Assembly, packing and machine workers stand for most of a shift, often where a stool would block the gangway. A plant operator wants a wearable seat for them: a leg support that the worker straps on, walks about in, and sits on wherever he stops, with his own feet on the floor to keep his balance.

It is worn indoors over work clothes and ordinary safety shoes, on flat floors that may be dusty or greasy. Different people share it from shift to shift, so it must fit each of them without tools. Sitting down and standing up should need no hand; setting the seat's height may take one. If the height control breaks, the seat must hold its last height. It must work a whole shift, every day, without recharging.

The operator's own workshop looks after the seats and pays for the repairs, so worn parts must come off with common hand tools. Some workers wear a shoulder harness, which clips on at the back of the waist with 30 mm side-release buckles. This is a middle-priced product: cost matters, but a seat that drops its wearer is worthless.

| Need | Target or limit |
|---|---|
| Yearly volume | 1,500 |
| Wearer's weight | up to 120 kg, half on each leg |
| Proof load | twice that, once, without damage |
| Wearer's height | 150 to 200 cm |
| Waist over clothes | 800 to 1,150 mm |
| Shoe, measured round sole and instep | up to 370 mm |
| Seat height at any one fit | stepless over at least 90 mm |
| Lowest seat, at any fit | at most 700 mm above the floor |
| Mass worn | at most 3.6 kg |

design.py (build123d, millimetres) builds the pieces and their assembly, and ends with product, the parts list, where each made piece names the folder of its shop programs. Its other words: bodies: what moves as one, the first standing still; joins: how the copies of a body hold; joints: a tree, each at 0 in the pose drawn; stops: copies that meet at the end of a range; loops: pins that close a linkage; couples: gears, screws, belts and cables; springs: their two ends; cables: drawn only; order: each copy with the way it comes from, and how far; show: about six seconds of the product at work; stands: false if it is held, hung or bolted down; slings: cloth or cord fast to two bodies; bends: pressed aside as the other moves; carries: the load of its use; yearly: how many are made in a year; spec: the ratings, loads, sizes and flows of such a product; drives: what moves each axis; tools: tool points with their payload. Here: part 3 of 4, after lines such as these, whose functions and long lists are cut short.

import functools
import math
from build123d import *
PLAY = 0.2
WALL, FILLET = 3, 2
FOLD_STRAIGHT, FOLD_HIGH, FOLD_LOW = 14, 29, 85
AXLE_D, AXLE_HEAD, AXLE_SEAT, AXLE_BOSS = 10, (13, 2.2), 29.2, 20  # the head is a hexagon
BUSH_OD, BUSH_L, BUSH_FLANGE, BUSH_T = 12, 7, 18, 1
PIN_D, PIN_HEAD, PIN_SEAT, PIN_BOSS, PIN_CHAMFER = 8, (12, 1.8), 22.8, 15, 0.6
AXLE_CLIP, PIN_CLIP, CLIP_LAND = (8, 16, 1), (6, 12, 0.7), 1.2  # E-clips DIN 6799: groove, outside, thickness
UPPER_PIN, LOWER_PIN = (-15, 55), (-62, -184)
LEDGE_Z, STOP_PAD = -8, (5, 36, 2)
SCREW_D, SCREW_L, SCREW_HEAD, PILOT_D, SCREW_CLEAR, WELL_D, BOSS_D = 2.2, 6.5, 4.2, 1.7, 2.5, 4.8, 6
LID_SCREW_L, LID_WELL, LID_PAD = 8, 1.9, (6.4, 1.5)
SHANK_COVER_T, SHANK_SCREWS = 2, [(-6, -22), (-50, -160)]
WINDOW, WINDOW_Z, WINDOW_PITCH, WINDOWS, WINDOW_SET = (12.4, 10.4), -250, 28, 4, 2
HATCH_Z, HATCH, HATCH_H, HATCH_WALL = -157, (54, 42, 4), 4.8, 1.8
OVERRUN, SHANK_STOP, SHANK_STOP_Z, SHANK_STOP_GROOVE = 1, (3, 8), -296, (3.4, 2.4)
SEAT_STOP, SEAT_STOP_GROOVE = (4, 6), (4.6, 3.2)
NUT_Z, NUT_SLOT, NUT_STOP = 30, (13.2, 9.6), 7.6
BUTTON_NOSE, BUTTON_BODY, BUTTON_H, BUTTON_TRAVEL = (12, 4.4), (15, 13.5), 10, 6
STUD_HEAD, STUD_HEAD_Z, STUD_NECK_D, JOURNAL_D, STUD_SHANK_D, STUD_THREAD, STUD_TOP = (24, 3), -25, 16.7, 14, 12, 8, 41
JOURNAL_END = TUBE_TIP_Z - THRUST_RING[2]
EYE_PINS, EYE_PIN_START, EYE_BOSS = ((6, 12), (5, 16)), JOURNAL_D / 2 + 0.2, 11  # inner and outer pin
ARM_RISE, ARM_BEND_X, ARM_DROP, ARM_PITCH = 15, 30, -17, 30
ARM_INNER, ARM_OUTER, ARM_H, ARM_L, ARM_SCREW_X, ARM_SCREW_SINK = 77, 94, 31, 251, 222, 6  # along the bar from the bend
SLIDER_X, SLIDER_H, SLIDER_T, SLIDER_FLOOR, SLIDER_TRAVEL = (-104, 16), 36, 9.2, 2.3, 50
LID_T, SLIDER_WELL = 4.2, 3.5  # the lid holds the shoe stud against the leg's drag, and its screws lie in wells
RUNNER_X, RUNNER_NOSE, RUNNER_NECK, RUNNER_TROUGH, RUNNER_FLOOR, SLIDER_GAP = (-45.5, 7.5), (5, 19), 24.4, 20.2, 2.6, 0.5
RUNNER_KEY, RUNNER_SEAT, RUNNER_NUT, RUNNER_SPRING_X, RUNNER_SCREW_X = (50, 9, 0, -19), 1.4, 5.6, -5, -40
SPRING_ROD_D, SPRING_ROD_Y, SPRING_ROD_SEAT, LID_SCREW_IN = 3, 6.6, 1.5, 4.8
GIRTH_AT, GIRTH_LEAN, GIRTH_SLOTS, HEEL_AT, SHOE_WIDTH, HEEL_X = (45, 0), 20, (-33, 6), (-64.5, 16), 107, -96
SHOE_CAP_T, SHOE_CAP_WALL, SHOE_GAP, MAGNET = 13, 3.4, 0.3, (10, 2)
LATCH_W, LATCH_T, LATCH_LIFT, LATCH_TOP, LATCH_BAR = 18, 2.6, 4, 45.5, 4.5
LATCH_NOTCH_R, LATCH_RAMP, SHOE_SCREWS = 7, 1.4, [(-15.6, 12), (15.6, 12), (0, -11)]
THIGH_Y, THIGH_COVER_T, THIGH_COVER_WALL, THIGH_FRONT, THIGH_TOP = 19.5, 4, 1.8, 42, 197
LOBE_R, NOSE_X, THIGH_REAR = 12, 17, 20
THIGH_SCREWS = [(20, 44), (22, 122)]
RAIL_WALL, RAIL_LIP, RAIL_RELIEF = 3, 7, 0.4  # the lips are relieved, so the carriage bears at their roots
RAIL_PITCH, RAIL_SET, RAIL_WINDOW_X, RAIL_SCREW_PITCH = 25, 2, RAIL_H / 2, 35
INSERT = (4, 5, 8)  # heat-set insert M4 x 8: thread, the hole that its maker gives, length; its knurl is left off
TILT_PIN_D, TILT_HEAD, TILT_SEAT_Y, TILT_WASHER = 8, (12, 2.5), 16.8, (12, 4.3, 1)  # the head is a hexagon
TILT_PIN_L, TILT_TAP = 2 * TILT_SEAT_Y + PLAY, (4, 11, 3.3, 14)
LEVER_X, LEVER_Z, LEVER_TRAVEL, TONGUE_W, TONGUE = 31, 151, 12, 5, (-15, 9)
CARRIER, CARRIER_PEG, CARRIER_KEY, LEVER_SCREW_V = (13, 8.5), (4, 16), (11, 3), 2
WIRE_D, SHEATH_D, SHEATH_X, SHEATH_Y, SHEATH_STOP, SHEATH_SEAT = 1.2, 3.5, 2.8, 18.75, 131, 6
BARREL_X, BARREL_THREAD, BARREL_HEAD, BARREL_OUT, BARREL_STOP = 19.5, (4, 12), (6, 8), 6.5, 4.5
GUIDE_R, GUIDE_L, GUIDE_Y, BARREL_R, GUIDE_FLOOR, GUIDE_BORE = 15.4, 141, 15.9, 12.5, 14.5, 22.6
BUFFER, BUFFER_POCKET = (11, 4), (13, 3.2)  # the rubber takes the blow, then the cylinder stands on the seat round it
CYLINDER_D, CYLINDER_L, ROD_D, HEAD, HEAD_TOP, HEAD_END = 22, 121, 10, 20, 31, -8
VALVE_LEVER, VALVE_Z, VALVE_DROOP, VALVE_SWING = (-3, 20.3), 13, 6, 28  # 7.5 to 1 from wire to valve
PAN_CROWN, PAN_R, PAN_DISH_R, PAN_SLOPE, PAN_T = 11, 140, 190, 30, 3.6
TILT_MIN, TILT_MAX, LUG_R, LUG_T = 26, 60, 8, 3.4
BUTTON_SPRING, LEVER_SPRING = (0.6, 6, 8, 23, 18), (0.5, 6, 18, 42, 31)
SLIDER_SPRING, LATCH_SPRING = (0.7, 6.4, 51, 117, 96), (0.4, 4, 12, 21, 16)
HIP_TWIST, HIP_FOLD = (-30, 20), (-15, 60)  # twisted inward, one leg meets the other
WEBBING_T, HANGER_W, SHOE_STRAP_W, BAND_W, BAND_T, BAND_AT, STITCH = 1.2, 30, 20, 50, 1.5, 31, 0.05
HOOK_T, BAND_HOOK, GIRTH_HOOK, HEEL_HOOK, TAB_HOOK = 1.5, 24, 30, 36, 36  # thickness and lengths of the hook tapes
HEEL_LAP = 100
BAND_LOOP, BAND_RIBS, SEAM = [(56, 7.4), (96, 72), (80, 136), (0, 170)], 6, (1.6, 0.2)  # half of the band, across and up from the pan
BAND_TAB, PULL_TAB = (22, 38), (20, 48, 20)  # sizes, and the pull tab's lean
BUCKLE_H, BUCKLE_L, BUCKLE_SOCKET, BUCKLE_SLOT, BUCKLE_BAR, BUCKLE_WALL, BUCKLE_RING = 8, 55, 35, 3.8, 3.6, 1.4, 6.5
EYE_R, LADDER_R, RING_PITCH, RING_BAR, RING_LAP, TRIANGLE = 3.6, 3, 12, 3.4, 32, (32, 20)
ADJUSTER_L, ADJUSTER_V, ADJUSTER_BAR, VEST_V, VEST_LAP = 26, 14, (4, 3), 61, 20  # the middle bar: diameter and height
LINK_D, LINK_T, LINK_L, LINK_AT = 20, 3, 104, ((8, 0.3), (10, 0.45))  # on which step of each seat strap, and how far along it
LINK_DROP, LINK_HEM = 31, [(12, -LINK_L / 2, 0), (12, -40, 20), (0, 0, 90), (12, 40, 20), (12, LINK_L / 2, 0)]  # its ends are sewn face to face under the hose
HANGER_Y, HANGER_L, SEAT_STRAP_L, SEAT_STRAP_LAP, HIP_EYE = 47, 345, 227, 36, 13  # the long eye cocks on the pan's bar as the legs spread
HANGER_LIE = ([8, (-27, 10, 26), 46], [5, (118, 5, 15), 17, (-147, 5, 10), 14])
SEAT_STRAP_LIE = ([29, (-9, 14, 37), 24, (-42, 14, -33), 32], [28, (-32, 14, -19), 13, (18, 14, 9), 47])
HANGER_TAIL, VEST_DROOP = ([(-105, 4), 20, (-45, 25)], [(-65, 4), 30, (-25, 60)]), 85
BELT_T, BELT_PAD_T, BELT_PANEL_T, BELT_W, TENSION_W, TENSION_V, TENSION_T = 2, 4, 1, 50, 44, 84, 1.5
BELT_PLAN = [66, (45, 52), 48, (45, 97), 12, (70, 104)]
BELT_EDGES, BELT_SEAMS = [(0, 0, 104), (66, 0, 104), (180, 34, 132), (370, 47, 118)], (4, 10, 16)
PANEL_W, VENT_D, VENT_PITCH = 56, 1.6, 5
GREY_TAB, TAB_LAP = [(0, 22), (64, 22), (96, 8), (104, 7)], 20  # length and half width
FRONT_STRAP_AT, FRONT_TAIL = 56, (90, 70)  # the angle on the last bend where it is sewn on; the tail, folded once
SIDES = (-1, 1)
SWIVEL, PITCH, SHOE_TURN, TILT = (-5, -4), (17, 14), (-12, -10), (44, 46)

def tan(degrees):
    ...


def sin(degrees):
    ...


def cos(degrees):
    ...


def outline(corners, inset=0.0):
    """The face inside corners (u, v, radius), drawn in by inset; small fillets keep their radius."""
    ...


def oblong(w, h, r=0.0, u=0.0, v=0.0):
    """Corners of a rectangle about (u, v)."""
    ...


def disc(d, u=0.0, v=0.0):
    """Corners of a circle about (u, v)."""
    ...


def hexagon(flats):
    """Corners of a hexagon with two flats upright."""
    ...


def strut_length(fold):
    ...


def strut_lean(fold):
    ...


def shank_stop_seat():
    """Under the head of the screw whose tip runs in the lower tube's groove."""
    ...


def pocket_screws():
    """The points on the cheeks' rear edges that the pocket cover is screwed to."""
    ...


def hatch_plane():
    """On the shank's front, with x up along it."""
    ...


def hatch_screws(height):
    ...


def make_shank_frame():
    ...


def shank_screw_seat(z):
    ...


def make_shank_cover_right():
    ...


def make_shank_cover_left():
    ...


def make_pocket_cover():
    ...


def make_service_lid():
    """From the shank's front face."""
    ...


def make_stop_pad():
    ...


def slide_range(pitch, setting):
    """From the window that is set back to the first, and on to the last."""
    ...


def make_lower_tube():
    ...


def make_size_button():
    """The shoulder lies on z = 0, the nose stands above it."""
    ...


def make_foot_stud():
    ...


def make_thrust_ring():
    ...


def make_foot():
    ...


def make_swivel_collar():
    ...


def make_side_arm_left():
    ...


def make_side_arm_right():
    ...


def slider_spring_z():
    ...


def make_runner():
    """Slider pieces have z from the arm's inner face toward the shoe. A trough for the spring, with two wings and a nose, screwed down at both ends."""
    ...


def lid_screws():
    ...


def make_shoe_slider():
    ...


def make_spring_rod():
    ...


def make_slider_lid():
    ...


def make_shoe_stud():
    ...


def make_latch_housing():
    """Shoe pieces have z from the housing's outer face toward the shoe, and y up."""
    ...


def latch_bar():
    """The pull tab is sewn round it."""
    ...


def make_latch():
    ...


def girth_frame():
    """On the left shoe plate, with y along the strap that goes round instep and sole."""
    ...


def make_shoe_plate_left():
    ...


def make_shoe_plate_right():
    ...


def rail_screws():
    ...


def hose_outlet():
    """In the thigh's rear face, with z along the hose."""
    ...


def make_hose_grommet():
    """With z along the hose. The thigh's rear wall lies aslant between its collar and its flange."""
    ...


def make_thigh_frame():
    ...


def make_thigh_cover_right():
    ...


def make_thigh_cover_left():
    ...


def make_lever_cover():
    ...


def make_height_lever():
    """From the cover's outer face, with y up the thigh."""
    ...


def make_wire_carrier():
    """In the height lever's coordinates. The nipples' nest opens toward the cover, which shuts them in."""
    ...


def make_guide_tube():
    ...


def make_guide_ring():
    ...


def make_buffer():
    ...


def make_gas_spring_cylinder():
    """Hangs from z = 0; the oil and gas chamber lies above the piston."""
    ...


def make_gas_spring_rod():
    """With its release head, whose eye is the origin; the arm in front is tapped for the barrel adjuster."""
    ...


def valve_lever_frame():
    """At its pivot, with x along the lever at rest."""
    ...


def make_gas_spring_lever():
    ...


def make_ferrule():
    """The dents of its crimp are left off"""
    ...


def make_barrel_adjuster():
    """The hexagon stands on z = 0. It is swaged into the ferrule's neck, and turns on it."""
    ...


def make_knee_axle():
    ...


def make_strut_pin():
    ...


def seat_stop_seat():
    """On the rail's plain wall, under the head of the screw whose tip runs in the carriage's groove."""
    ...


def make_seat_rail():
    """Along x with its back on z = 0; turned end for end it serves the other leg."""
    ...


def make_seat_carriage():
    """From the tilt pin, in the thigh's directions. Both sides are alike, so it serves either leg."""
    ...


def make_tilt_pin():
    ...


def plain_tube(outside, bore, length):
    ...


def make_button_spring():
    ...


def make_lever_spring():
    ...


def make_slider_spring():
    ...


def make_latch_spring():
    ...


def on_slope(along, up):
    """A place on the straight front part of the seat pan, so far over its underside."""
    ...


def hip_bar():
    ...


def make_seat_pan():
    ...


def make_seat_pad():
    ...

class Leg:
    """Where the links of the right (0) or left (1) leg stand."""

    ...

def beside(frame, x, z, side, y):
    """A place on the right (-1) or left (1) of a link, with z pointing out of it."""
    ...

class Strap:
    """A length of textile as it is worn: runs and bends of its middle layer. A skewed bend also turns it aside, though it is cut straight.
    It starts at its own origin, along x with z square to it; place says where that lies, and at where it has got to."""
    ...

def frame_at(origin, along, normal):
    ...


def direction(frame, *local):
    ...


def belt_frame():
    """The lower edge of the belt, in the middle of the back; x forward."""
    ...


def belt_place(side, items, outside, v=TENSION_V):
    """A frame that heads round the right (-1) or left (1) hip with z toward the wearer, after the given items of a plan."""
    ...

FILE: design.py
def belt(thick=BELT_T, inside=0.0, margin=0.0, seams=BELT_SEAMS):
    """The belt's cloth, or a layer so far inside it and within its edges."""
    half = sum((item[1] - inside) * math.radians(item[0]) if isinstance(item, tuple) else item for item in BELT_PLAN)
    rows = [(s * half / BELT_EDGES[-1][0], low + margin, high - margin) for s, low, high in BELT_EDGES[1:]]
    edges = [(half - s, low, high) for s, low, high in rows[::-1]] + [(half + s, low, high) for s, low, high in rows]
    strap = Strap(belt_place(-1, BELT_PLAN, -inside, 0) * Rot(Z=180), 0, thick, edges, seams)
    return strap.follow([*BELT_PLAN[:0:-1], 2 * BELT_PLAN[0], *BELT_PLAN[1:]], -inside)


def belt_lining():
    return belt(BELT_PAD_T, (BELT_T + BELT_PAD_T) / 2, 3, ())


def belt_panel():
    top = BELT_EDGES[0][2]
    return Strap(belt_frame() * frame_at((-(BELT_T + BELT_PANEL_T) / 2, 0, 2), (0, 0, 1), (1, 0, 0)), PANEL_W, BELT_PANEL_T).run(top - 4)


def panel_vents():
    """Staggered rows over the back panel."""
    rows, across = round(belt_panel().length / VENT_PITCH) - 1, PANEL_W // VENT_PITCH - 1
    return [((k + 1) * VENT_PITCH, (j - (across - k % 2 - 1) / 2) * VENT_PITCH) for k in range(rows) for j in range(across - k % 2)]


def ring_place(side):
    return belt_place(side, [*BELT_PLAN[:2], BELT_PLAN[2] / 2], (BELT_T + TENSION_T) / 2 + EYE_R)


def ring_anchor_of(side):
    outside = (BELT_T + TENSION_T) / 2
    strap = Strap(belt_place(side, [BELT_PLAN[0], (8, BELT_PLAN[1][1])], outside), TENSION_W, TENSION_T)
    return strap.follow([(BELT_PLAN[1][0] - 8, BELT_PLAN[1][1]), (BELT_PLAN[2] - RING_PITCH) / 2], outside).eye(-1, RING_LAP)


def tension_strap_of(side):
    outside, radius = (BELT_T + TENSION_T) / 2, BELT_PLAN[5][1]
    strap = Strap(belt_place(side, [*BELT_PLAN[:2], (BELT_PLAN[2] + RING_PITCH) / 2], outside), TENSION_W, TENSION_T)
    return strap.follow([(BELT_PLAN[2] - RING_PITCH) / 2, *BELT_PLAN[3:5], (math.degrees(TAB_LAP / radius), radius)], outside).reversed().eye(-1, RING_LAP)


def grey_tab_of(side):
    """It laps over the end of the tension strap, and is sewn there."""
    outside, radius = BELT_T / 2 + 1.5 * TENSION_T + STITCH, BELT_PLAN[5][1]
    strap = Strap(belt_place(side, BELT_PLAN[:5], outside), 0, TENSION_T, [(s, -w, w) for s, w in GREY_TAB])
    tip = GREY_TAB[-1][0] - GREY_TAB[-2][0]
    return strap.bend(math.degrees(GREY_TAB[-2][0] / (radius + outside)), radius + outside).run(tip)


def tab_hook_of(side):
    """Under the grey tab, where it grips the belt."""
    outside, radius = (BELT_T + HOOK_T) / 2 + STITCH, BELT_PLAN[5][1]
    strap = Strap(belt_place(side, [*BELT_PLAN[:5], (math.degrees((TAB_LAP + 1) / radius), radius)], outside), TENSION_W, HOOK_T)
    return strap.bend(math.degrees(TAB_HOOK / (radius + outside)), radius + outside)


def front_buckle():
    """In the middle of the front, with its back to the wearer."""
    front = belt_place(1, [*BELT_PLAN[:5], (90, BELT_PLAN[5][1])], (BELT_T + WEBBING_T) / 2)
    return front * Pos(X=(belt_frame().inverse() * front).position.Y - sum(ladder_bars()) / 2) * Rot(X=180)


def front_strap_of(side):
    """Sewn on the belt's end, threaded through the ladder of its buckle half, and back out as a free tail."""
    outside, radius, (socket, plug) = (BELT_T + WEBBING_T) / 2, BELT_PLAN[5][1], ladder_bars()
    strap = Strap(belt_place(side, [*BELT_PLAN[:5], (FRONT_STRAP_AT, radius)], outside), BELT_W, WEBBING_T).bend(90 - FRONT_STRAP_AT, radius + outside)
    strap.run(abs((belt_frame().inverse() * strap.at).position.Y) - (plug - socket) / 2)
    return strap.eye(-1, FRONT_TAIL[0], LADDER_R, 70).eye(1, FRONT_TAIL[1], 2 * WEBBING_T, 30)


def buckle_bars():
    """Where the end bars of socket and plug lie along a closed buckle."""
    return BUCKLE_BAR / 2 - BUCKLE_SOCKET, BUCKLE_L - BUCKLE_SOCKET - BUCKLE_BAR / 2


def ladder_bars():
    """The same for the round bars that lock a strap at any length; a socket that has one is longer."""
    socket, plug = buckle_bars()
    return socket, plug - BUCKLE_BAR - BUCKLE_SLOT


def on_back(k, v, out=0.0):
    """On the belt under the right or left hanger: x down, z outward."""
    return belt_frame() * frame_at((-BELT_T / 2 - out, SIDES[k] * HANGER_Y, v), (0, 0, -1), (-1, 0, 0))


@functools.cache
def hanger(k):
    """The hanger strap and the place of its buckle. Its upper end is sewn down the belt; it weaves through the adjuster, locks in the
    plug's ladder, comes back through the adjuster and ends in a free tail."""
    top, (bar, high), radius = BELT_EDGES[0][2] - 2, ADJUSTER_BAR, 3.2
    over = (bar + WEBBING_T) / 2 + STITCH
    slope = (high + over - WEBBING_T / 2 - (radius + over) * (1 - cos(45))) / sin(45)
    half = (radius + over + slope) * sin(45)
    strap = Strap(on_back(k, top, WEBBING_T / 2), HANGER_W, WEBBING_T).run(top - ADJUSTER_V - half)
    strap.follow([(45, radius), slope, (-90, over), slope, (45, radius), ADJUSTER_L / 2 - half + HANGER_LIE[k][0], *HANGER_LIE[k][1:]])
    buckle = strap.at * Pos(X=ladder_bars()[1]) * Rot(Z=180)
    strap.eye(1, strap.length - (top - ADJUSTER_V - ADJUSTER_L / 2) - 1.6 * LADDER_R, LADDER_R, 70).follow(HANGER_TAIL[k])
    return strap.run(HANGER_L - strap.length), buckle


@functools.cache
def seat_strap(k):
    """A loop round the socket's bar and the pan's; its ends meet in the middle, and both layers are stitched through."""
    place = hanger(k)[1] * Pos(buckle_bars()[0], 0, BUCKLE_H / 2 - EYE_R) * Rot(Z=180)
    strap = Strap(place, HANGER_W, WEBBING_T).follow(SEAT_STRAP_LIE[k]).reversed().eye(1, SEAT_STRAP_LAP).reversed()
    steps = list(strap.steps)
    strap.eye(1, 0, long=HIP_EYE)
    return strap.back_along(strap.place, steps, WEBBING_T + STITCH, SEAT_STRAP_L - strap.length)


def vest_strap(k):
    """A doubled tab, sewn on hanger and belt, holds half a buckle for the shoulder harness."""
    strap = Strap(on_back(k, VEST_V, 1.5 * WEBBING_T + STITCH), HANGER_W, WEBBING_T).run(VEST_LAP + 2.4 * EYE_R)
    return strap.reversed().eye(1, VEST_LAP)


def vest_buckle(k):
    """The plug on the right lies up the belt, the socket on the left hangs out."""
    bar = on_back(k, VEST_V, 1.5 * WEBBING_T + STITCH + EYE_R)
    return bar * (Rot(Y=VEST_DROOP) * Rot(Z=180) if k else Location()) * Pos(-buckle_bars()[1 - k], 0, -BUCKLE_H / 2)


def triangle_place(side):
    return belt_place(side, [*BELT_PLAN[:2], BELT_PLAN[2] - TRIANGLE[0] / 2], BELT_T / 2, TENSION_V + TENSION_W / 2 + 5) * Rot(X=180) * Rot(Z=90 + 90 * side)


def seat_link_place():
    """A padded sleeve round the release hose, sewn under both seat straps; its frame lies in its middle, with x up and y along the hose."""
    ends = [(seat_strap(k).along(*LINK_AT[k]) * Pos(Z=1.5 * WEBBING_T + LINK_D / 2 - 0.3)).position for k in (0, 1)]
    along = ends[1] - ends[0]
    across = Vector(0, 0, 1).cross(along)
    return frame_at((ends[0] + ends[1]) / 2, along.cross(across), across)


def seat_link_of():
    """From its hem up round the hose, and down again."""
    radius = (LINK_D - LINK_T) / 2
    strap = Strap(seat_link_place() * Pos(-LINK_DROP, 0, -radius), LINK_L, LINK_T).run(LINK_DROP).eye(1, 0, radius, 60)
    return strap.run(strap.end.position.X)


def band_frame(leg):
    """On the pan's underside, with x toward the leg's outside."""
    return leg.pan * on_slope(BAND_AT, 0) * Rot(Z=90 * leg.side)


def thigh_band_of(leg):
    """From its inner layer on the outside of the thigh down through the pan's slots, and round to hook on itself."""
    frame, radius = band_frame(leg), PAN_DISH_R + BAND_T / 2
    point = lambda u, v: (frame * Pos(u, 0, v)).position
    slot, wide, high, top = BAND_LOOP
    keel = PAN_DISH_R - radius / cos(15)
    slot = (slot[0], keel + slot[0] * tan(15))
    down = (point(*wide) - point(*high)).normalized()
    inward = down.cross(direction(frame, 0, -1, 0))
    lap, ribs = inward * -(BAND_T + HOOK_T + 2 * STITCH), [BAND_W * k / BAND_RIBS for k in range(1, BAND_RIBS)]
    strap = Strap(frame_at(point(*high) + down * 20, -down, inward), BAND_W, BAND_T, seams=ribs).bend(50, 36).run(20).reversed()
    points = [point(*wide), point(*slot), point(0, keel), *(point(-u, v) for u, v in (slot, wide, high, top)), point(*high) + lap,
              point(*high) + lap + down * 46]
    return strap.through(points, [50, 3, radius, 3, 60, 60, 95, 38])


def band_tab_of(leg):
    return Strap(thigh_band_of(leg).at * Pos(X=-BAND_TAB[0] - 2, Z=-(BAND_T + WEBBING_T) / 2), BAND_TAB[1], WEBBING_T).run(BAND_TAB[0])


def on_shoe(leg, x, y, z):
    return (leg.shoe * Pos(leg.side * x, y, z)).position


def girth_strap_of(leg):
    """From the inside of the shoe over the instep, through both slots of the plate and under the sole,
    and over the instep again.
    It laps by 120, so its hook is fully on for shoes up to 410 round sole and instep."""
    point = lambda v, z: on_shoe(leg, *list((girth_frame() * Pos(0, v)).position)[:2], z)
    (low, high), face = GIRTH_SLOTS, SHOE_CAP_T - WEBBING_T / 2
    lap = SHOE_WIDTH + WEBBING_T + HOOK_T + 2 * STITCH
    strap = Strap(frame_at(point(-8, SHOE_WIDTH), point(1, 0) - point(0, 0), point(0, 0) - point(0, 1)), SHOE_STRAP_W, WEBBING_T)
    points = [point(44, SHOE_WIDTH), point(60, 56), point(high + 0.6, face + 7), point(high - 0.6, face), point(low + 0.6, face), point(low - 6, 40),
              point(low - 1, lap), point(-8, lap)]
    strap.through(points, [24, 26, 5, 1.9, 1.9, 30, 8])
    return strap.follow([(angle, size) if angle else size for angle, size, *_ in strap.steps[:4]], lap - SHOE_WIDTH)


def heel_strap_of(leg):
    """Sewn on the girth strap, it goes round the heel and through the plate's slot, and hooks back on itself."""
    point = lambda x, z: on_shoe(leg, x, HEEL_AT[1], z)
    bar, inside = point(HEEL_AT[0], SHOE_CAP_T + WALL / 2), SHOE_WIDTH + 2 * WEBBING_T + HOOK_T + 3 * STITCH
    way = (point(-1, 0.7) - point(0, 0)).normalized()
    inward = (point(0.7, 1) - point(0, 0)).normalized()
    strap = Strap(frame_at(bar + inward * EYE_R, way, inward), SHOE_STRAP_W, WEBBING_T)
    first = strap.at.position + way * 40
    strap.through([first, point(HEEL_X - 4, inside - 22), point(HEEL_X + 30, inside), point(GIRTH_AT[0] + 14, inside)], [34, 36, 50])
    return strap.reversed().eye(-1, HEEL_LAP, gap=HOOK_T + 2 * STITCH)


def hooks_of(leg):
    """The hook tapes of thigh band, girth strap and heel strap."""
    return thigh_band_of(leg).hook_tape(1, BAND_HOOK), girth_strap_of(leg).hook_tape(1, GIRTH_HOOK), heel_strap_of(leg).hook_tape(-1, HEEL_HOOK)


def pull_tab_of(leg):
    bar = leg.shoe * latch_bar()
    radius, (width, length, lean) = (LATCH_BAR + WEBBING_T) / 2, PULL_TAB
    place = bar * frame_at((0, 0, 0), (0, cos(lean), -sin(lean)), (0, sin(lean), cos(lean))) * Pos(Z=-radius)
    return Strap(place, width, WEBBING_T).run(length).reversed().eye(1, length - 8, radius, 30)


def make_waist_belt():
    return belt().part()


def make_belt_pad():
    return belt_lining().part()


def make_back_panel():
    with BuildPart() as panel:
        add(belt_panel().part())
        with Locations(*panel_vents()):
            Cylinder(VENT_D / 2, 2 * BELT_PANEL_T, mode=Mode.SUBTRACT)
    return panel.part


def make_ring_anchor():
    return ring_anchor_of(1).part()


def make_tension_strap():
    return tension_strap_of(1).part()


def make_grey_tab():
    return grey_tab_of(1).part()


def make_front_strap():
    return front_strap_of(1).part()


def make_seat_strap_right():
    return seat_strap(0).part()


def make_seat_strap_left():
    return seat_strap(1).part()


def make_hanger_strap_right():
    return hanger(0)[0].part()


def make_hanger_strap_left():
    return hanger(1)[0].part()


def make_vest_strap():
    return vest_strap(1).part()


def make_tab_hook():
    return tab_hook_of(1).part()


def make_band_hook():
    return hooks_of(Leg(1))[0].part()


def make_girth_hook():
    return hooks_of(Leg(1))[1].part()


def make_heel_hook():
    return hooks_of(Leg(1))[2].part()


def make_seat_link():
    with BuildPart() as link:
        add(seat_link_of().part())
        extrude(outline([(-1, -LINK_L / 2, 0), *LINK_HEM, (-1, LINK_L / 2, 0)]), LINK_D, both=True, mode=Mode.SUBTRACT)
    return link.part


def make_thigh_band():
    return thigh_band_of(Leg(1)).part()


def make_band_tab():
    return band_tab_of(Leg(1)).part()


def make_girth_strap():
    return girth_strap_of(Leg(1)).part()


def make_heel_strap():
    return heel_strap_of(Leg(1)).part()


def make_pull_tab():
    return pull_tab_of(Leg(1)).part()


def ladder_window(strap, x):
    """Two slots and the round bar between them."""
    with BuildPart() as window:
        with Locations((x, 0, LADDER_R)):
            Box(2 * BUCKLE_SLOT + BUCKLE_BAR, strap + 1, 3 * BUCKLE_H)
            Cylinder(LADDER_R - WEBBING_T / 2 - STITCH, strap + 2, rotation=(90, 0, 0), mode=Mode.SUBTRACT)
    return window.part


def buckle_socket(strap, ladder=False):
    """Side-release buckle: its back lies on z = 0, and the halves meet at x = 0."""
    w, deep, length = strap + 6, BUCKLE_SOCKET - 1.6 * BUCKLE_BAR - BUCKLE_SLOT, BUCKLE_SOCKET + ladder * (BUCKLE_BAR + BUCKLE_SLOT)
    with BuildPart() as socket:
        with BuildSketch():
            with Locations((-length / 2, 0)):
                RectangleRounded(length, w, 3)
            with Locations(*[(-BUCKLE_RING - 0.45 * (deep - BUCKLE_RING), side * (w / 2 + 4)) for side in (-1, 1)]):
                Ellipse(8, 9.5, mode=Mode.SUBTRACT)
        extrude(amount=BUCKLE_H)
        with BuildSketch(Plane.XZ):
            Polygon((0, 0), (0, BUCKLE_H), (-deep * 0.7, BUCKLE_H), (-length, 0.7 * BUCKLE_H), (-length, 0.3 * BUCKLE_H), (-deep * 0.7, 0), align=None)
        extrude(amount=w, both=True, mode=Mode.INTERSECT)
        with Locations((-deep / 2, 0, BUCKLE_H / 2)):
            Box(deep, w - 6, BUCKLE_H - 2 * BUCKLE_WALL - 0.6, mode=Mode.SUBTRACT)
        with Locations((-BUCKLE_RING - 8, 0, BUCKLE_H / 2)):
            Box(16, w + 1, BUCKLE_H - 2 * BUCKLE_WALL - 0.6, mode=Mode.SUBTRACT)
        with Locations((BUCKLE_BAR + BUCKLE_SLOT / 2 - BUCKLE_SOCKET, 0)):
            Box(BUCKLE_SLOT, strap + 1, 3 * BUCKLE_H, mode=Mode.SUBTRACT)
        if ladder:
            add(ladder_window(strap, ladder_bars()[0]), mode=Mode.SUBTRACT)
    return socket.part


def buckle_plug(strap):
    w, base, tip = strap + 6, BUCKLE_L - BUCKLE_SOCKET, 22
    arm = w / 2 - 3.2
    with BuildPart() as plug:
        with BuildSketch(Plane.XY.offset(BUCKLE_WALL + 0.5)):
            for side in (-1, 1):
                prong = [(1, arm - 3, 0), (1, arm, 0), (-BUCKLE_RING - 0.2, arm, 0), (-BUCKLE_RING - 0.2, w / 2, 0.5), (-14, w / 2 - 1, 10),
                         (-tip, arm - 5, 1), (-tip, arm - 8, 1), (-13, arm - 3, 6)]
                add(outline([(u, side * v, r) for u, v, r in prong][::side]))
            with Locations((1 - tip * 0.45, 0)):
                Rectangle(tip * 0.9, 4)
        extrude(amount=BUCKLE_H - 2 * BUCKLE_WALL - 1, dir=(0, 0, 1))
        with BuildSketch(Plane.XZ):
            Polygon((0.1, 0), (0.1, BUCKLE_H), (0.2 * base, BUCKLE_H), (base, 0.7 * BUCKLE_H), (base, 0.3 * BUCKLE_H), (0.2 * base, 0), align=None)
        extrude(amount=w / 2, both=True)
        fillet(plug.edges().group_by(Axis.X)[-1].filter_by(Axis.Z), 2.4)
        add(ladder_window(strap, ladder_bars()[1]), mode=Mode.SUBTRACT)
    return plug.part


def make_hanger_socket():
    return buckle_socket(HANGER_W)


def make_hanger_plug():
    return buckle_plug(HANGER_W)


def make_belt_socket():
    return buckle_socket(BELT_W, ladder=True)


def make_belt_plug():
    return buckle_plug(BELT_W)


def make_triangle_ring():
    w, h = TRIANGLE
    corners = [(-w / 2 - 4, 0, 3), (w / 2 + 4, 0, 3), (0, h + 2, 6)]
    with BuildPart() as ring:
        with BuildSketch():
            add(outline(corners))
            add(outline(corners, RING_BAR), mode=Mode.SUBTRACT)
        extrude(amount=RING_BAR)
        chamfer(ring.edges().group_by(Axis.Z)[-1], 0.6)
    return ring.part


def make_strap_ring():
    with BuildPart() as ring:
        with BuildSketch():
            RectangleRounded(RING_PITCH + RING_BAR, TENSION_W + 2 + 2 * RING_BAR, 3)
            RectangleRounded(RING_PITCH - RING_BAR, TENSION_W + 2, 0.8, mode=Mode.SUBTRACT)
        extrude(amount=RING_BAR / 2 + 0.7, both=True)
        fillet(ring.edges().filter_by(Plane.XY), 0.7)
    return ring.part


def make_adjuster():
    """A three-bar slide: both layers of the hanger strap pass under its outer bars and over the middle one."""
    end, (bar, high), under = ADJUSTER_L / 2, ADJUSTER_BAR, 2 * (WEBBING_T + STITCH)
    with BuildPart() as adjuster:
        extrude(Plane.XZ * outline([(-end, 0, 1), (end, 0, 1), (end, 6, 2), (0, 9, 8), (-end, 6, 2)]), HANGER_W / 2 + 4, both=True)
        Box(ADJUSTER_L + 2, HANGER_W + 1, 30, mode=Mode.SUBTRACT)
        for corners in (disc(bar, 0, high), *(oblong(5, 3, 1.2, side * (end - 2.7), under + 1.5) for side in SIDES)):
            extrude(Plane.XZ * outline(corners), HANGER_W / 2 + 1, both=True)
    return adjuster.part


def screw(d, length, head, socket, point=0.0):
    """The head is a profile of (radius, z); the shank points to -z."""
    tip = [(d / 2, point - length), (0.2, -length)] if point else [(d / 2, 0.12 * d - length), (0.38 * d, -length)]
    with BuildPart() as body:
        with BuildSketch(Plane.XZ):
            Polygon((0, -length), *tip[::-1], *head, (0, head[-1][1]), align=None)
        revolve(axis=Axis.Z)
        with BuildSketch(Plane.XY.offset(head[-1][1])):
            if point:
                Rectangle(socket, 0.5)
                Rectangle(0.5, socket)
            else:
                RegularPolygon(socket / 2, 6, major_radius=False)
        extrude(amount=-0.4 * d, mode=Mode.SUBTRACT)
    return body.part


def button_screw(d, length, socket):
    return screw(d, length, [(d / 2, 0), (0.95 * d, 0), (0.95 * d, 0.08 * d), (0.86 * d, 0.22 * d), (0.65 * d, 0.42 * d), (0.39 * d, 0.55 * d)], socket)


def tapping_screw(length):
    return screw(SCREW_D, length, [(SCREW_D / 2, 0), (SCREW_HEAD / 2, 0), (SCREW_HEAD / 2, 1.06), (1.4, 1.83)], 2.2, 1.76)


def make_cover_screw():
    return tapping_screw(SCREW_L)


def make_lid_screw():
    return tapping_screw(LID_SCREW_L)


def make_shank_stop_screw():
    return button_screw(*SHANK_STOP, 2)


def make_seat_stop_screw():
    return button_screw(*SEAT_STOP, 2.5)


def make_rail_screw():
    return screw(4, 10, [(2, -2.48), (4.48, 0)], 2.5)


def make_arm_screw():
    return button_screw(4, 20, 2.5)


def make_tilt_screw():
    return button_screw(TILT_TAP[0], 10, 2.5)


def make_tilt_washer():
    return plain_tube(*TILT_WASHER)


def e_clip(groove, outside, thick):
    """DIN 6799, open toward +x."""
    with BuildPart() as clip:
        with BuildSketch():
            Circle(outside / 2)
            Circle(groove / 2, mode=Mode.SUBTRACT)
            Rectangle(outside, 0.87 * groove, align=(Align.MIN, Align.CENTER), mode=Mode.SUBTRACT)
        extrude(amount=thick)
    return clip.part


def make_axle_clip():
    return e_clip(*AXLE_CLIP)


def make_pin_clip():
    return e_clip(*PIN_CLIP)


def make_barrel_nut():
    with BuildPart() as nut:
        extrude(outline(hexagon(7)), 2)
        Hole(BARREL_THREAD[0] / 2)
    return nut.part


def lock_nut(d, flats, wrench, height):
    """ISO 10511, with a nylon insert in its crown."""
    with BuildPart() as body:
        with BuildSketch():
            RegularPolygon(flats / 2, 6, major_radius=False)
        extrude(amount=wrench)
        with Locations((0, 0, wrench)):
            Cone(0.47 * flats, 0.4 * flats, height - wrench, align=(Align.CENTER, Align.CENTER, Align.MIN))
        Cylinder(d / 2, 3 * height, mode=Mode.SUBTRACT)
    return body.part


def make_arm_nut():
    return lock_nut(4, 7, 3.2, 5)


def make_foot_nut():
    return lock_nut(STUD_THREAD, 13, 6.8, 9.2)


def make_insert():
    with BuildPart() as insert:
        Cylinder(INSERT[1] / 2, INSERT[2], align=(Align.CENTER, Align.CENTER, Align.MAX))
        Hole(INSERT[0] / 2)
    return insert.part


def solid_pin(d, length):
    with BuildPart() as pin:
        Cylinder(d / 2, length, align=(Align.CENTER, Align.CENTER, Align.MIN))
        chamfer(pin.edges().filter_by(GeomType.CIRCLE), d / 10)
    return pin.part


def make_grooved_pin():
    """Its outer half has three swaged grooves, which bite into the eye; they are left off"""
    return solid_pin(*EYE_PINS[0])


def make_dowel_pin():
    return solid_pin(*EYE_PINS[1])


def make_magnet():
    with BuildPart() as magnet:
        Cylinder(MAGNET[0] / 2, MAGNET[1], align=(Align.CENTER, Align.CENTER, Align.MIN))
        chamfer(magnet.edges().filter_by(GeomType.CIRCLE), 0.15)
    return magnet.part

def make_knee_bush():
    with BuildPart() as bush:
        with BuildSketch(Plane.XZ):
            bore, r, end = AXLE_D / 2, BUSH_OD / 2, BUSH_T - BUSH_L
            Polygon((bore, end), (r - 0.45, end), (r, end + 0.8), (r, 0), (BUSH_FLANGE / 2, 0), (BUSH_FLANGE / 2, BUSH_T), (bore + 0.3, BUSH_T),
                    (bore, BUSH_T - 0.3), align=None)
        revolve(axis=Axis.Z)
    return bush.part


def shank_screws(leg):
    return [beside(leg.shank, x, z, side, shank_screw_seat(z) + 1.4) for side in SIDES for x, z in SHANK_SCREWS]


def thigh_screws(leg):
    return [beside(leg.thigh, x, z, side, THIGH_Y + 1.6) for side in SIDES for x, z in THIGH_SCREWS]


def clip_places(leg):
    """Of knee axle, lower and upper pin; each clip is pushed on along its x."""
    return [beside(leg.shank, 0, 0, 1, AXLE_SEAT + PLAY) * Rot(Z=-108), beside(leg.shank, *LOWER_PIN, 1, PIN_SEAT + PLAY) * Rot(Z=108),
            beside(leg.thigh, *UPPER_PIN, 1, PIN_SEAT + PLAY)]


def spring_seats(leg):
    """Where the springs of the two size buttons, the shoe slider and the latch start."""
    under = Pos(Z=-BUTTON_BODY[1] - BUTTON_TRAVEL)
    return [leg.shank_button * under, leg.seat_button * under,
            leg.slider * Pos(SLIDER_X[0] + WALL, SPRING_ROD_Y, slider_spring_z()) * Rot(Y=90),
            leg.shoe * Pos(0, 8, SHOE_CAP_WALL + LATCH_SPRING[1] / 2 + 0.05) * Rot(X=-90)]


RIGHT, LEFT = LEGS = Leg(0), Leg(1)
LEVER_SEAT = RIGHT.lever * Pos(0, TONGUE[1], -THIGH_COVER_WALL - PLAY - CARRIER[1] / 2) * Rot(X=-90)

if __name__ == "__main__":
    shank_frame, shank_cover_right, shank_cover_left = make_shank_frame(), make_shank_cover_right(), make_shank_cover_left()
    pocket_cover, stop_pad, lower_tube = make_pocket_cover(), make_stop_pad(), make_lower_tube()
    size_button, foot_stud, foot = make_size_button(), make_foot_stud(), make_foot()
    swivel_collar, side_arm_left, side_arm_right = make_swivel_collar(), make_side_arm_left(), make_side_arm_right()
    runner, shoe_slider, slider_lid = make_runner(), make_shoe_slider(), make_slider_lid()
    shoe_stud, latch_housing, latch = make_shoe_stud(), make_latch_housing(), make_latch()
    shoe_plate_left, shoe_plate_right, thigh_frame = make_shoe_plate_left(), make_shoe_plate_right(), make_thigh_frame()
    thigh_cover_right, thigh_cover_left, lever_cover = make_thigh_cover_right(), make_thigh_cover_left(), make_lever_cover()
    height_lever, wire_carrier, guide_tube = make_height_lever(), make_wire_carrier(), make_guide_tube()
    guide_ring, buffer, gas_spring_cylinder = make_guide_ring(), make_buffer(), make_gas_spring_cylinder()
    gas_spring_rod, gas_spring_lever, knee_axle = make_gas_spring_rod(), make_gas_spring_lever(), make_knee_axle()
    strut_pin, spring_rod, seat_rail = make_strut_pin(), make_spring_rod(), make_seat_rail()
    seat_carriage, tilt_pin, button_spring = make_seat_carriage(), make_tilt_pin(), make_button_spring()
    lever_spring, slider_spring, latch_spring = make_lever_spring(), make_slider_spring(), make_latch_spring()
    seat_pan, seat_pad, waist_belt = make_seat_pan(), make_seat_pad(), make_waist_belt()
    belt_pad, back_panel, ring_anchor = make_belt_pad(), make_back_panel(), make_ring_anchor()
    tension_strap, grey_tab, front_strap = make_tension_strap(), make_grey_tab(), make_front_strap()
    seat_strap_right, seat_strap_left, hanger_strap_right = make_seat_strap_right(), make_seat_strap_left(), make_hanger_strap_right()
    hanger_strap_left, vest_tab, tab_hook = make_hanger_strap_left(), make_vest_strap(), make_tab_hook()
    band_hook, girth_hook, heel_hook = make_band_hook(), make_girth_hook(), make_heel_hook()
    seat_link, thigh_band, band_tab = make_seat_link(), make_thigh_band(), make_band_tab()
    girth_strap, heel_strap, pull_tab = make_girth_strap(), make_heel_strap(), make_pull_tab()
    hanger_socket, hanger_plug, belt_socket = make_hanger_socket(), make_hanger_plug(), make_belt_socket()
    belt_plug, triangle_ring, strap_ring = make_belt_plug(), make_triangle_ring(), make_strap_ring()
    adjuster, cover_screw, rail_screw = make_adjuster(), make_cover_screw(), make_rail_screw()
    arm_screw, tilt_screw, arm_nut = make_arm_screw(), make_tilt_screw(), make_arm_nut()
    foot_nut, insert, grooved_pin = make_foot_nut(), make_insert(), make_grooved_pin()
    dowel_pin, magnet, knee_bush = make_dowel_pin(), make_magnet(), make_knee_bush()
    axle_clip, pin_clip, tilt_washer = make_axle_clip(), make_pin_clip(), make_tilt_washer()
    lid_screw, shank_stop_screw, seat_stop_screw = make_lid_screw(), make_shank_stop_screw(), make_seat_stop_screw()
    barrel_adjuster, barrel_nut, ferrule = make_barrel_adjuster(), make_barrel_nut(), make_ferrule()
    service_lid, thrust_ring, hose_grommet = make_service_lid(), make_thrust_ring(), make_hose_grommet()
    assembly = Compound(children=[
        *[leg.shank * shank_frame for leg in LEGS],  # Shank frame
        *[leg.shank * shank_cover_right for leg in LEGS],  # Shank cover right
        *[leg.shank * shank_cover_left for leg in LEGS],  # Shank cover left
        *[place * cover_screw for leg in LEGS for place in shank_screws(leg)],  # Shank screw
        *[leg.shank * pocket_cover for leg in LEGS],  # Pocket cover
        *[leg.shank * Pos(x - 2, y, z) * Rot(Y=-90) * cover_screw for leg in LEGS for x, y, z in pocket_screws()],  # Pocket screw
        *[leg.shank * Location(hatch_plane()) * service_lid for leg in LEGS],  # Service lid
        *[leg.shank * place * cover_screw for leg in LEGS for place in hatch_screws(HATCH_H - LID_WELL)],  # Service screw
        *[leg.shank * Pos(NOSE_X + 0.9 - STOP_PAD[0] / 2, 0, LEDGE_Z) * stop_pad for leg in LEGS],  # Stop pad
        *[beside(leg.shank, 0, 0, 1, -AXLE_SEAT) * Rot(Z=90) * knee_axle for leg in LEGS],  # Knee axle
        *[clip_places(leg)[0] * axle_clip for leg in LEGS],  # Axle clip
        *[beside(leg.strut, 0, 0, 1, -PIN_SEAT) * strut_pin for leg in LEGS],  # Lower pin
        *[beside(leg.guide, 0, 0, 1, -PIN_SEAT) * strut_pin for leg in LEGS],  # Upper pin
        *[place * pin_clip for leg in LEGS for place in clip_places(leg)[1:]],  # Pin clip
        *[leg.shank * shank_stop_seat() * shank_stop_screw for leg in LEGS],  # Shank stop screw
        *[leg.tube * lower_tube for leg in LEGS],  # Lower tube
        *[leg.tube * foot for leg in LEGS],  # Foot
        *[leg.tube * foot_stud for leg in LEGS],  # Foot stud
        *[leg.tube * Pos(Z=JOURNAL_END) * thrust_ring for leg in LEGS],  # Thrust ring
        *[leg.tube * Pos(Z=NUT_Z) * Rot(Z=90) * foot_nut for leg in LEGS],  # Foot nut
        *[place * size_button for leg in LEGS for place in (leg.shank_button, leg.seat_button)],  # Size button
        *[place * button_spring for leg in LEGS for place in spring_seats(leg)[:2]],  # Button spring
        *[leg.thigh * thigh_frame for leg in LEGS],  # Thigh frame
        *[beside(leg.thigh, 0, 0, side, THIGH_Y + THIGH_COVER_T) * knee_bush for leg in LEGS for side in SIDES],  # Knee bush
        RIGHT.thigh * lever_cover,  # Lever cover-1
        LEFT.thigh * thigh_cover_right,  # Thigh cover right-1
        *[leg.thigh * thigh_cover_left for leg in LEGS],  # Thigh cover left
        *[place * cover_screw for leg in LEGS for place in thigh_screws(leg)],  # Thigh screw
        *[leg.thigh * hose_outlet() * hose_grommet for leg in LEGS],  # Hose grommet
        *[RIGHT.thigh * Pos(LEVER_X + side * SHEATH_X, -SHEATH_Y, SHEATH_STOP) * Rot(X=180) * ferrule for side in SIDES],  # Sheath ferrule
        RIGHT.lever * height_lever,  # Height lever-1
        RIGHT.lever * wire_carrier,  # Wire carrier-1
        RIGHT.lever * Pos(0, LEVER_SCREW_V, -THIGH_COVER_WALL - PLAY - CARRIER_KEY[1] - 2) * Rot(X=180) * lid_screw,  # Lever screw-1
        LEVER_SEAT * lever_spring,  # Lever spring-1
        *[leg.guide * guide_tube for leg in LEGS],  # Guide tube
        *[leg.guide * Pos(Z=-GUIDE_L) * guide_ring for leg in LEGS],  # Guide ring
        *[leg.guide * Pos(Z=-GUIDE_FLOOR - BUFFER[1]) * buffer for leg in LEGS],  # Buffer
        *[leg.cylinder * gas_spring_cylinder for leg in LEGS],  # Gas spring cylinder
        *[leg.strut * gas_spring_rod for leg in LEGS],  # Gas spring rod
        *[leg.strut * gas_spring_lever for leg in LEGS],  # Gas spring lever
        *[leg.strut * Pos(BARREL_X, 0, HEAD_TOP + BARREL_OUT) * barrel_adjuster for leg in LEGS],  # Barrel adjuster
        *[leg.strut * Pos(BARREL_X, 0, HEAD_TOP + BARREL_OUT + BARREL_STOP) * ferrule for leg in LEGS],  # Barrel ferrule
        *[leg.strut * Pos(BARREL_X, 0, HEAD_TOP) * barrel_nut for leg in LEGS],  # Barrel nut
        *[leg.rail * seat_rail for leg in LEGS],  # Seat rail
        *[leg.thigh * Pos(THIGH_FRONT, 0, z) * Rot(Y=90) * insert for leg in LEGS for z in rail_screws()],  # Insert
        *[leg.thigh * Pos(THIGH_FRONT + RAIL_WALL - 0.12, 0, z) * Rot(Y=90) * rail_screw for leg in LEGS for z in rail_screws()],  # Rail screw
        *[leg.carriage * seat_carriage for leg in LEGS],  # Seat carriage
        *[leg.rail * seat_stop_seat() * seat_stop_screw for leg in LEGS],  # Seat stop screw
        *[beside(leg.carriage, 0, 0, leg.side, -TILT_SEAT_Y) * Rot(Z=90) * tilt_pin for leg in LEGS],  # Tilt pin
        *[beside(leg.carriage, 0, 0, leg.side, TILT_SEAT_Y + PLAY) * tilt_washer for leg in LEGS],  # Tilt washer
        *[beside(leg.carriage, 0, 0, leg.side, TILT_SEAT_Y + PLAY + TILT_WASHER[2]) * tilt_screw for leg in LEGS],  # Tilt screw
        *[leg.pan * seat_pan for leg in LEGS],  # Seat pan
        *[leg.pan * seat_pad for leg in LEGS],  # Seat pad
        *[thigh_band_of(leg).place * thigh_band for leg in LEGS],  # Thigh band
        *[band_tab_of(leg).place * band_tab for leg in LEGS],  # Band tab
        *[hooks_of(leg)[0].place * band_hook for leg in LEGS],  # Band hook
        *[leg.collar * Rot(Z=90 - 90 * leg.side) * swivel_collar for leg in LEGS],  # Swivel collar
        RIGHT.arm * side_arm_right,  # Side arm right-1
        LEFT.arm * side_arm_left,  # Side arm left-1
        *[beside(leg.arm, 0, 0, -leg.side, EYE_PIN_START) * grooved_pin for leg in LEGS],  # Grooved pin
        *[beside(leg.arm, 0, 0, leg.side, EYE_PIN_START) * dowel_pin for leg in LEGS],  # Dowel pin
        *[leg.slider * runner for leg in LEGS],  # Runner
        *[leg.slider * Pos(Z=SLIDER_T - RUNNER_NUT) * arm_nut for leg in LEGS],  # Arm nut
        *[beside(leg.bar, 0, 0, leg.side, ARM_OUTER - ARM_SCREW_SINK) * arm_screw for leg in LEGS],  # Arm screw
        *[leg.slider * Pos(RUNNER_SCREW_X, 0, RUNNER_FLOOR - LID_WELL) * lid_screw for leg in LEGS],  # Runner screw
        *[leg.slider * shoe_slider for leg in LEGS],  # Shoe slider
        *[leg.slider * slider_lid for leg in LEGS],  # Slider lid
        *[leg.slider * Pos(*at, PLAY + SLIDER_T + LID_T - SLIDER_WELL) * lid_screw for leg in LEGS for at in lid_screws()],  # Lid screw
        *[leg.slider * Pos(sum(SLIDER_X) / 2, SPRING_ROD_Y, slider_spring_z()) * Rot(Y=90) * spring_rod for leg in LEGS],  # Spring rod
        *[spring_seats(leg)[2] * slider_spring for leg in LEGS],  # Slider spring
        *[leg.stud * shoe_stud for leg in LEGS],  # Shoe stud
        *[leg.shoe * latch_housing for leg in LEGS],  # Latch housing
        *[leg.shoe * latch for leg in LEGS],  # Latch
        *[spring_seats(leg)[3] * latch_spring for leg in LEGS],  # Latch spring
        *[leg.shoe * Pos(Z=SHOE_CAP_T) * magnet for leg in LEGS],  # Magnet
        RIGHT.shoe * shoe_plate_right,  # Shoe plate right-1
        LEFT.shoe * shoe_plate_left,  # Shoe plate left-1
        *[leg.shoe * Pos(*at, SHOE_CAP_T + WALL - LID_WELL) * lid_screw for leg in LEGS for at in SHOE_SCREWS],  # Plate screw
        *[girth_strap_of(leg).place * girth_strap for leg in LEGS],  # Girth strap
        *[heel_strap_of(leg).place * heel_strap for leg in LEGS],  # Heel strap
        *[hooks_of(leg)[1].place * girth_hook for leg in LEGS],  # Girth hook
        *[hooks_of(leg)[2].place * heel_hook for leg in LEGS],  # Heel hook
        *[pull_tab_of(leg).place * pull_tab for leg in LEGS],  # Pull tab
        belt().place * waist_belt,  # Waist belt-1
        belt_lining().place * belt_pad,  # Belt pad-1
        belt_panel().place * back_panel,  # Back panel-1
        *[ring_anchor_of(side).place * ring_anchor for side in SIDES],  # Ring anchor
        *[ring_place(side) * strap_ring for side in SIDES],  # Strap ring
        *[tension_strap_of(side).place * tension_strap for side in SIDES],  # Tension strap
        *[grey_tab_of(side).place * grey_tab for side in SIDES],  # Grey tab
        *[tab_hook_of(side).place * tab_hook for side in SIDES],  # Tab hook
        *[triangle_place(side) * triangle_ring for side in SIDES],  # Triangle ring
        *[front_strap_of(side).place * front_strap for side in SIDES],  # Front strap
        front_buckle() * belt_socket,  # Belt socket-1
        front_buckle() * belt_plug,  # Belt plug-1
        seat_strap(0).place * seat_strap_right,  # Seat strap right-1
        seat_strap(1).place * seat_strap_left,  # Seat strap left-1
        seat_link_of().place * seat_link,  # Seat link-1
        *[hanger(k)[1] * hanger_socket for k in (0, 1)],  # Hanger socket
        *[hanger(k)[1] * hanger_plug for k in (0, 1)],  # Hanger plug
        hanger(0)[0].place * hanger_strap_right,  # Hanger strap right-1
        hanger(1)[0].place * hanger_strap_left,  # Hanger strap left-1
        *[on_back(k, ADJUSTER_V) * adjuster for k in (0, 1)],  # Adjuster
        *[vest_strap(k).place * vest_tab for k in (0, 1)],  # Vest strap
        vest_buckle(0) * hanger_plug,  # Vest plug-1
        vest_buckle(1) * hanger_socket,  # Vest socket-1
    ])


def made(names, material, finish, **more):
    return {name: {"folder": name.lower().replace(" ", "_"), "material": material, "finish": finish, **more} for name in names.split(", ")}


def bought(names, what, **more):
    return {name: {"bought": what, **more} for name in names.split(", ")}


def copies(leg, names):
    """The copies on one leg: "Pin clip x2" for two on each, "Side arm *" for a right or left piece."""
    found = []
    for name in names.split(", "):
        name, _, count = name.partition(" x")
        count = int(count or 1)
        found += [f"{name[:-1]}{leg.name}-1"] if name.endswith("*") else [f"{name}-{leg.k * count + j + 1}" for j in range(count)]
    return found


def xyz(frame, *local):
    return list((frame * Pos(*local or (0, 0, 0))).position)


def way(frame, *local):
    return list(direction(frame, *local))


def outer_covers(leg):
    return [("Lever cover-1", "Thigh cover right-1")[leg.k], *copies(leg, "Thigh cover left")]


def leg_bodies(leg):
    buttons = copies(leg, "Size button x2")
    shank_spring, seat_spring = copies(leg, "Button spring x2")
    lower_clip, upper_clip = copies(leg, "Pin clip x2")
    bodies = {
        "arm": copies(leg, "Side arm *, Grooved pin, Dowel pin, Runner, Arm nut, Arm screw, Runner screw"),
        "slider": copies(leg, "Shoe slider, Slider lid, Lid screw x4, Shoe stud, Slider spring, Spring rod"),
        "shoe": copies(leg, "Shoe plate *, Plate screw x3, Latch housing, Latch spring, Magnet, Girth strap, Girth hook, Heel strap, Heel hook"),
        "latch": copies(leg, "Latch, Pull tab"),
        "collar": copies(leg, "Swivel collar"),
        "lower tube": copies(leg, "Lower tube, Foot, Foot stud, Thrust ring, Foot nut") + [shank_spring],
        "shank catch": buttons[:1],
        "shank": copies(leg, "Shank frame, Shank cover right, Shank cover left, Shank screw x4, Pocket cover, Pocket screw x3, Stop pad")
        + copies(leg, "Service lid, Service screw x2, Knee axle, Axle clip, Lower pin, Shank stop screw") + [lower_clip],
        "rod": copies(leg, "Gas spring rod, Barrel adjuster, Barrel ferrule, Barrel nut"),
        "valve lever": copies(leg, "Gas spring lever"),
        "cylinder": copies(leg, "Gas spring cylinder"),
        "guide": copies(leg, "Guide tube, Guide ring, Buffer"),
        "thigh": copies(leg, "Thigh frame, Knee bush x2, Thigh screw x4, Seat rail, Insert x3, Rail screw x3, Seat stop screw, Upper pin") + [upper_clip]
        + copies(leg, "Hose grommet") + outer_covers(leg) + (["Lever spring-1", *copies(leg, "Sheath ferrule x2")] if leg is RIGHT else []),
        "carriage": copies(leg, "Seat carriage, Tilt pin, Tilt washer, Tilt screw") + [seat_spring],
        "seat catch": buttons[1:],
        "seat": copies(leg, "Seat pan, Seat pad, Thigh band, Band tab, Band hook"),
        "strap": copies(leg, "Seat strap *, Hanger socket, Hanger plug") + ["Seat link-1"][leg.k:],
    }
    return {f"{leg.name} {body}": held for body, held in bodies.items()}


def seat_range():
    low, high = slide_range(RAIL_PITCH, RAIL_SET)
    return low - OVERRUN, high


def leg_joints(leg):
    """The chain from the belt down to the shoe, then what hangs on it."""
    own = lambda name: name if name == "belt" else f"{leg.name} {name}"
    other, k = LEGS[1 - leg.k], leg.k
    shank_button, seat_button = copies(leg, "Size button x2")
    pressed = lambda button: {own(button): BUTTON_TRAVEL}
    clear = {f"{other.name} knee": FOLD_STRAIGHT - other.fold}
    length = lambda fold: strut_length(fold) - strut_length(leg.fold)
    leans = [strut_lean(fold) - strut_lean(leg.fold) for fold in range(FOLD_STRAIGHT, FOLD_LOW + 1)]
    worn = {"holds_by": "load", "lifted": True}  # it swings freely, and the wearer's body places it

    def joint(name, kind, on, moves, frame, axis, span=None, upward=False, **more):
        if upward:
            on, moves, axis = moves, on, [-v for v in axis]
        return {"name": own(name), "type": kind, "on": own(on), "moves": own(moves), "at": xyz(frame), "axis": way(frame, *axis),
                **({"range": [round(v, 2) for v in span]} if span else {}), **more}

    chain, start = functools.partial(joint, upward=leg is RIGHT), hanger(k)[0].along(8).position
    hip = Location(Plane(start, z_dir=start - (leg.pan * hip_bar()).position))
    return [
        # The webbing flexes all ways along its length
        chain("hip twist", "hinge", "belt", "strap", hip, (0, 0, 1), sorted(leg.side * end for end in HIP_TWIST),
              flexes=f"Hanger strap {leg.name}-1"),
        chain("hip fold", "hinge", "strap", "seat", leg.pan * hip_bar(), (0, 1, 0), HIP_FOLD, flexes=f"Seat strap {leg.name}-1"),
        chain("seat tilt", "hinge", "seat", "carriage", leg.carriage, (0, 1, 0), (TILT_MIN - TILT[k], TILT_MAX - TILT[k]), **worn),
        chain("seat slide", "slide", "carriage", "thigh", leg.carriage, (0, 0, -1), seat_range(),
              after=pressed("seat button"), holds_by=[seat_button, *copies(leg, "Seat rail")], lifted=True),
        # The gas spring stops the knee from folding past the set angle, and leaves it free to straighten
        chain("knee", "hinge", "thigh", "shank", leg.shank, (0, 1, 0), (FOLD_STRAIGHT - leg.fold, FOLD_LOW - leg.fold),
              after={own("seat height"): round(length(FOLD_LOW), 2)},
              holds_by=copies(leg, "Gas spring cylinder, Gas spring rod"), lifted=True),
        chain("shank length", "slide", "shank", "lower tube", leg.tube, (0, 0, -1), slide_range(WINDOW_PITCH, WINDOW_SET),
              after=pressed("shank button"), holds_by=[shank_button, *copies(leg, "Shank frame")], lifted=True),
        chain("arm swivel", "hinge", "lower tube", "collar", leg.tube, (0, 0, 1), after=clear, **worn),
        chain("arm pitch", "hinge", "collar", "arm", leg.collar, (0, -1, 0), (-ARM_PITCH - PITCH[k], ARM_PITCH - PITCH[k]), **worn),
        joint("shoe slide", "slide", "arm", "slider", leg.slider, (1, 0, 0), (0, SLIDER_TRAVEL), lifted=True),
        joint("shoe pivot", "hinge", "slider", "shoe", leg.stud, (0, 0, leg.side), **worn),
        joint("shoe latch", "slide", "shoe", "latch", leg.shoe, (0, 1, 0), (0, LATCH_LIFT)),
        joint("shank button", "slide", "lower tube", "shank catch", leg.shank_button, (0, 0, -1), (0, BUTTON_TRAVEL)),
        joint("seat button", "slide", "carriage", "seat catch", leg.seat_button, (0, 0, -1), (0, BUTTON_TRAVEL)),
        joint("strut pivot", "hinge", "shank", "rod", leg.strut, (0, 1, 0), (min(leans), max(leans))),
        joint("valve", "hinge", "rod", "valve lever", leg.strut * valve_lever_frame(), (0, -1, 0), (0, VALVE_SWING)),
        joint("seat height", "slide", "rod", "cylinder", leg.strut, (0, 0, 1), (length(FOLD_LOW), length(FOLD_HIGH)),
              after={own("knee"): FOLD_STRAIGHT - leg.fold, "height lever": LEVER_TRAVEL}, holds_by=copies(leg, "Gas spring cylinder, Gas spring rod")),
        joint("free stroke", "slide", "cylinder", "guide", leg.guide, (0, 0, 1), (0, length(FOLD_STRAIGHT) - length(FOLD_LOW))),
    ]


def leg_stops(leg):
    shank_button, seat_button = copies(leg, "Size button x2")
    stops = [("knee", FOLD_STRAIGHT - leg.fold, copies(leg, "Thigh frame, Stop pad")),
             ("free stroke", 0, copies(leg, "Guide tube, Gas spring cylinder")),
             ("seat tilt", TILT_MIN - TILT[leg.k], copies(leg, "Seat pan, Seat carriage")),
             ("seat tilt", TILT_MAX - TILT[leg.k], copies(leg, "Seat pan, Seat carriage")),
             *(("arm pitch", end * ARM_PITCH - PITCH[leg.k], copies(leg, "Side arm *, Lower tube")) for end in (-1, 1)),
             *(("shank length", end, copies(leg, pair))
               for end, pair in zip(slide_range(WINDOW_PITCH, WINDOW_SET), ("Lower tube, Shank frame", "Lower tube, Shank stop screw"))),
             *(("seat slide", end, copies(leg, "Seat carriage, Seat stop screw")) for end in seat_range()),
             ("shoe slide", 0, copies(leg, "Runner, Shoe slider")), ("shoe slide", SLIDER_TRAVEL, copies(leg, "Runner, Shoe slider")),
             ("shoe latch", 0, copies(leg, "Latch, Shoe stud")), ("shoe latch", LATCH_LIFT, copies(leg, "Latch, Latch housing")),
             ("shank button", 0, [shank_button, *copies(leg, "Shank frame")]), ("shank button", BUTTON_TRAVEL, [shank_button, *copies(leg, "Lower tube")]),
             ("seat button", 0, [seat_button, *copies(leg, "Seat rail")]), ("seat button", BUTTON_TRAVEL, [seat_button, *copies(leg, "Seat carriage")])]
    return [{"joint": f"{leg.name} {joint}", "at": at, "between": pair} for joint, at, pair in stops]


def coil(copy, seat, spring, start, end):
    return {"copy": copy, "from": [start, xyz(seat)], "to": [end, xyz(seat, 0, 0, spring[4])]}


def leg_springs(leg):
    ends = [("lower tube", "shank catch"), ("carriage", "seat catch"), ("slider", "arm"), ("latch", "shoe")]
    kinds = (BUTTON_SPRING, BUTTON_SPRING, SLIDER_SPRING, LATCH_SPRING)
    return [coil(copy, seat, kind, f"{leg.name} {a}", f"{leg.name} {b}")
            for copy, seat, kind, (a, b) in zip(copies(leg, "Button spring x2, Slider spring, Latch spring"), spring_seats(leg), kinds, ends)]


def leg_joins(leg):
    """Webbing ends in a sewn eye round a bar; where it adjusts, it is wound through a slot, ladder or slide and holds itself there."""
    pairs = [("Foot, Foot stud", "overmould"), ("Stop pad, Shank frame", "glue"), ("Guide ring, Guide tube", "snap"), ("Buffer, Guide tube", "glue"),
             ("Seat pad, Seat pan", "glue"), ("Grooved pin, Side arm *", "press"), ("Dowel pin, Side arm *", "press"),
             ("Slider lid, Shoe stud", "overmould"), ("Magnet, Shoe plate *", "glue")]
    seams = ("Band tab, Thigh band", "Band hook, Thigh band", "Girth hook, Girth strap", "Heel hook, Heel strap", "Tab hook, Grey tab",
             "Heel strap, Girth strap", "Grey tab, Tension strap", "Vest strap, Hanger strap *")
    eyes = ("Pull tab, Latch", "Ring anchor, Strap ring", "Tension strap, Strap ring", "Seat strap *, Hanger socket", "Seat strap *, Seat pan")
    wound = ("Thigh band, Seat pan", "Girth strap, Shoe plate *", "Heel strap, Shoe plate *", "Hanger strap *, Hanger plug", "Hanger strap *, Adjuster")
    pairs += [(pair, "sew") for pair in seams + eyes] + [(pair, "tie") for pair in wound]
    frame, = copies(leg, "Thigh frame")
    # The knurled inserts are melted in, and the triangle ring hangs in a sewn loop
    return ([[*copies(leg, pair), how] for pair, how in pairs] + [[copy, frame, "press"] for copy in copies(leg, "Knee bush x2, Insert x3")]
            + [[copy, "Waist belt-1", "sew"] for copy in copies(leg, "Ring anchor, Triangle ring, Front strap, Hanger strap *")]
            + [[f"Seat strap {leg.name}-1", "Seat link-1", "sew"], [*copies(leg, "Vest strap"), ("Vest plug-1", "Vest socket-1")[leg.k], "sew"],
               [*copies(leg, "Front strap"), ("Belt plug-1", "Belt socket-1")[leg.k], "tie"]])


def put(names, frame=None, local=None, travel=30, **more):
    return {"put": names, **({"from": way(frame, *local), "travel": travel} if frame else {}), **more}


def threaded(names):
    return [put([name], in_place="threaded") for name in names]
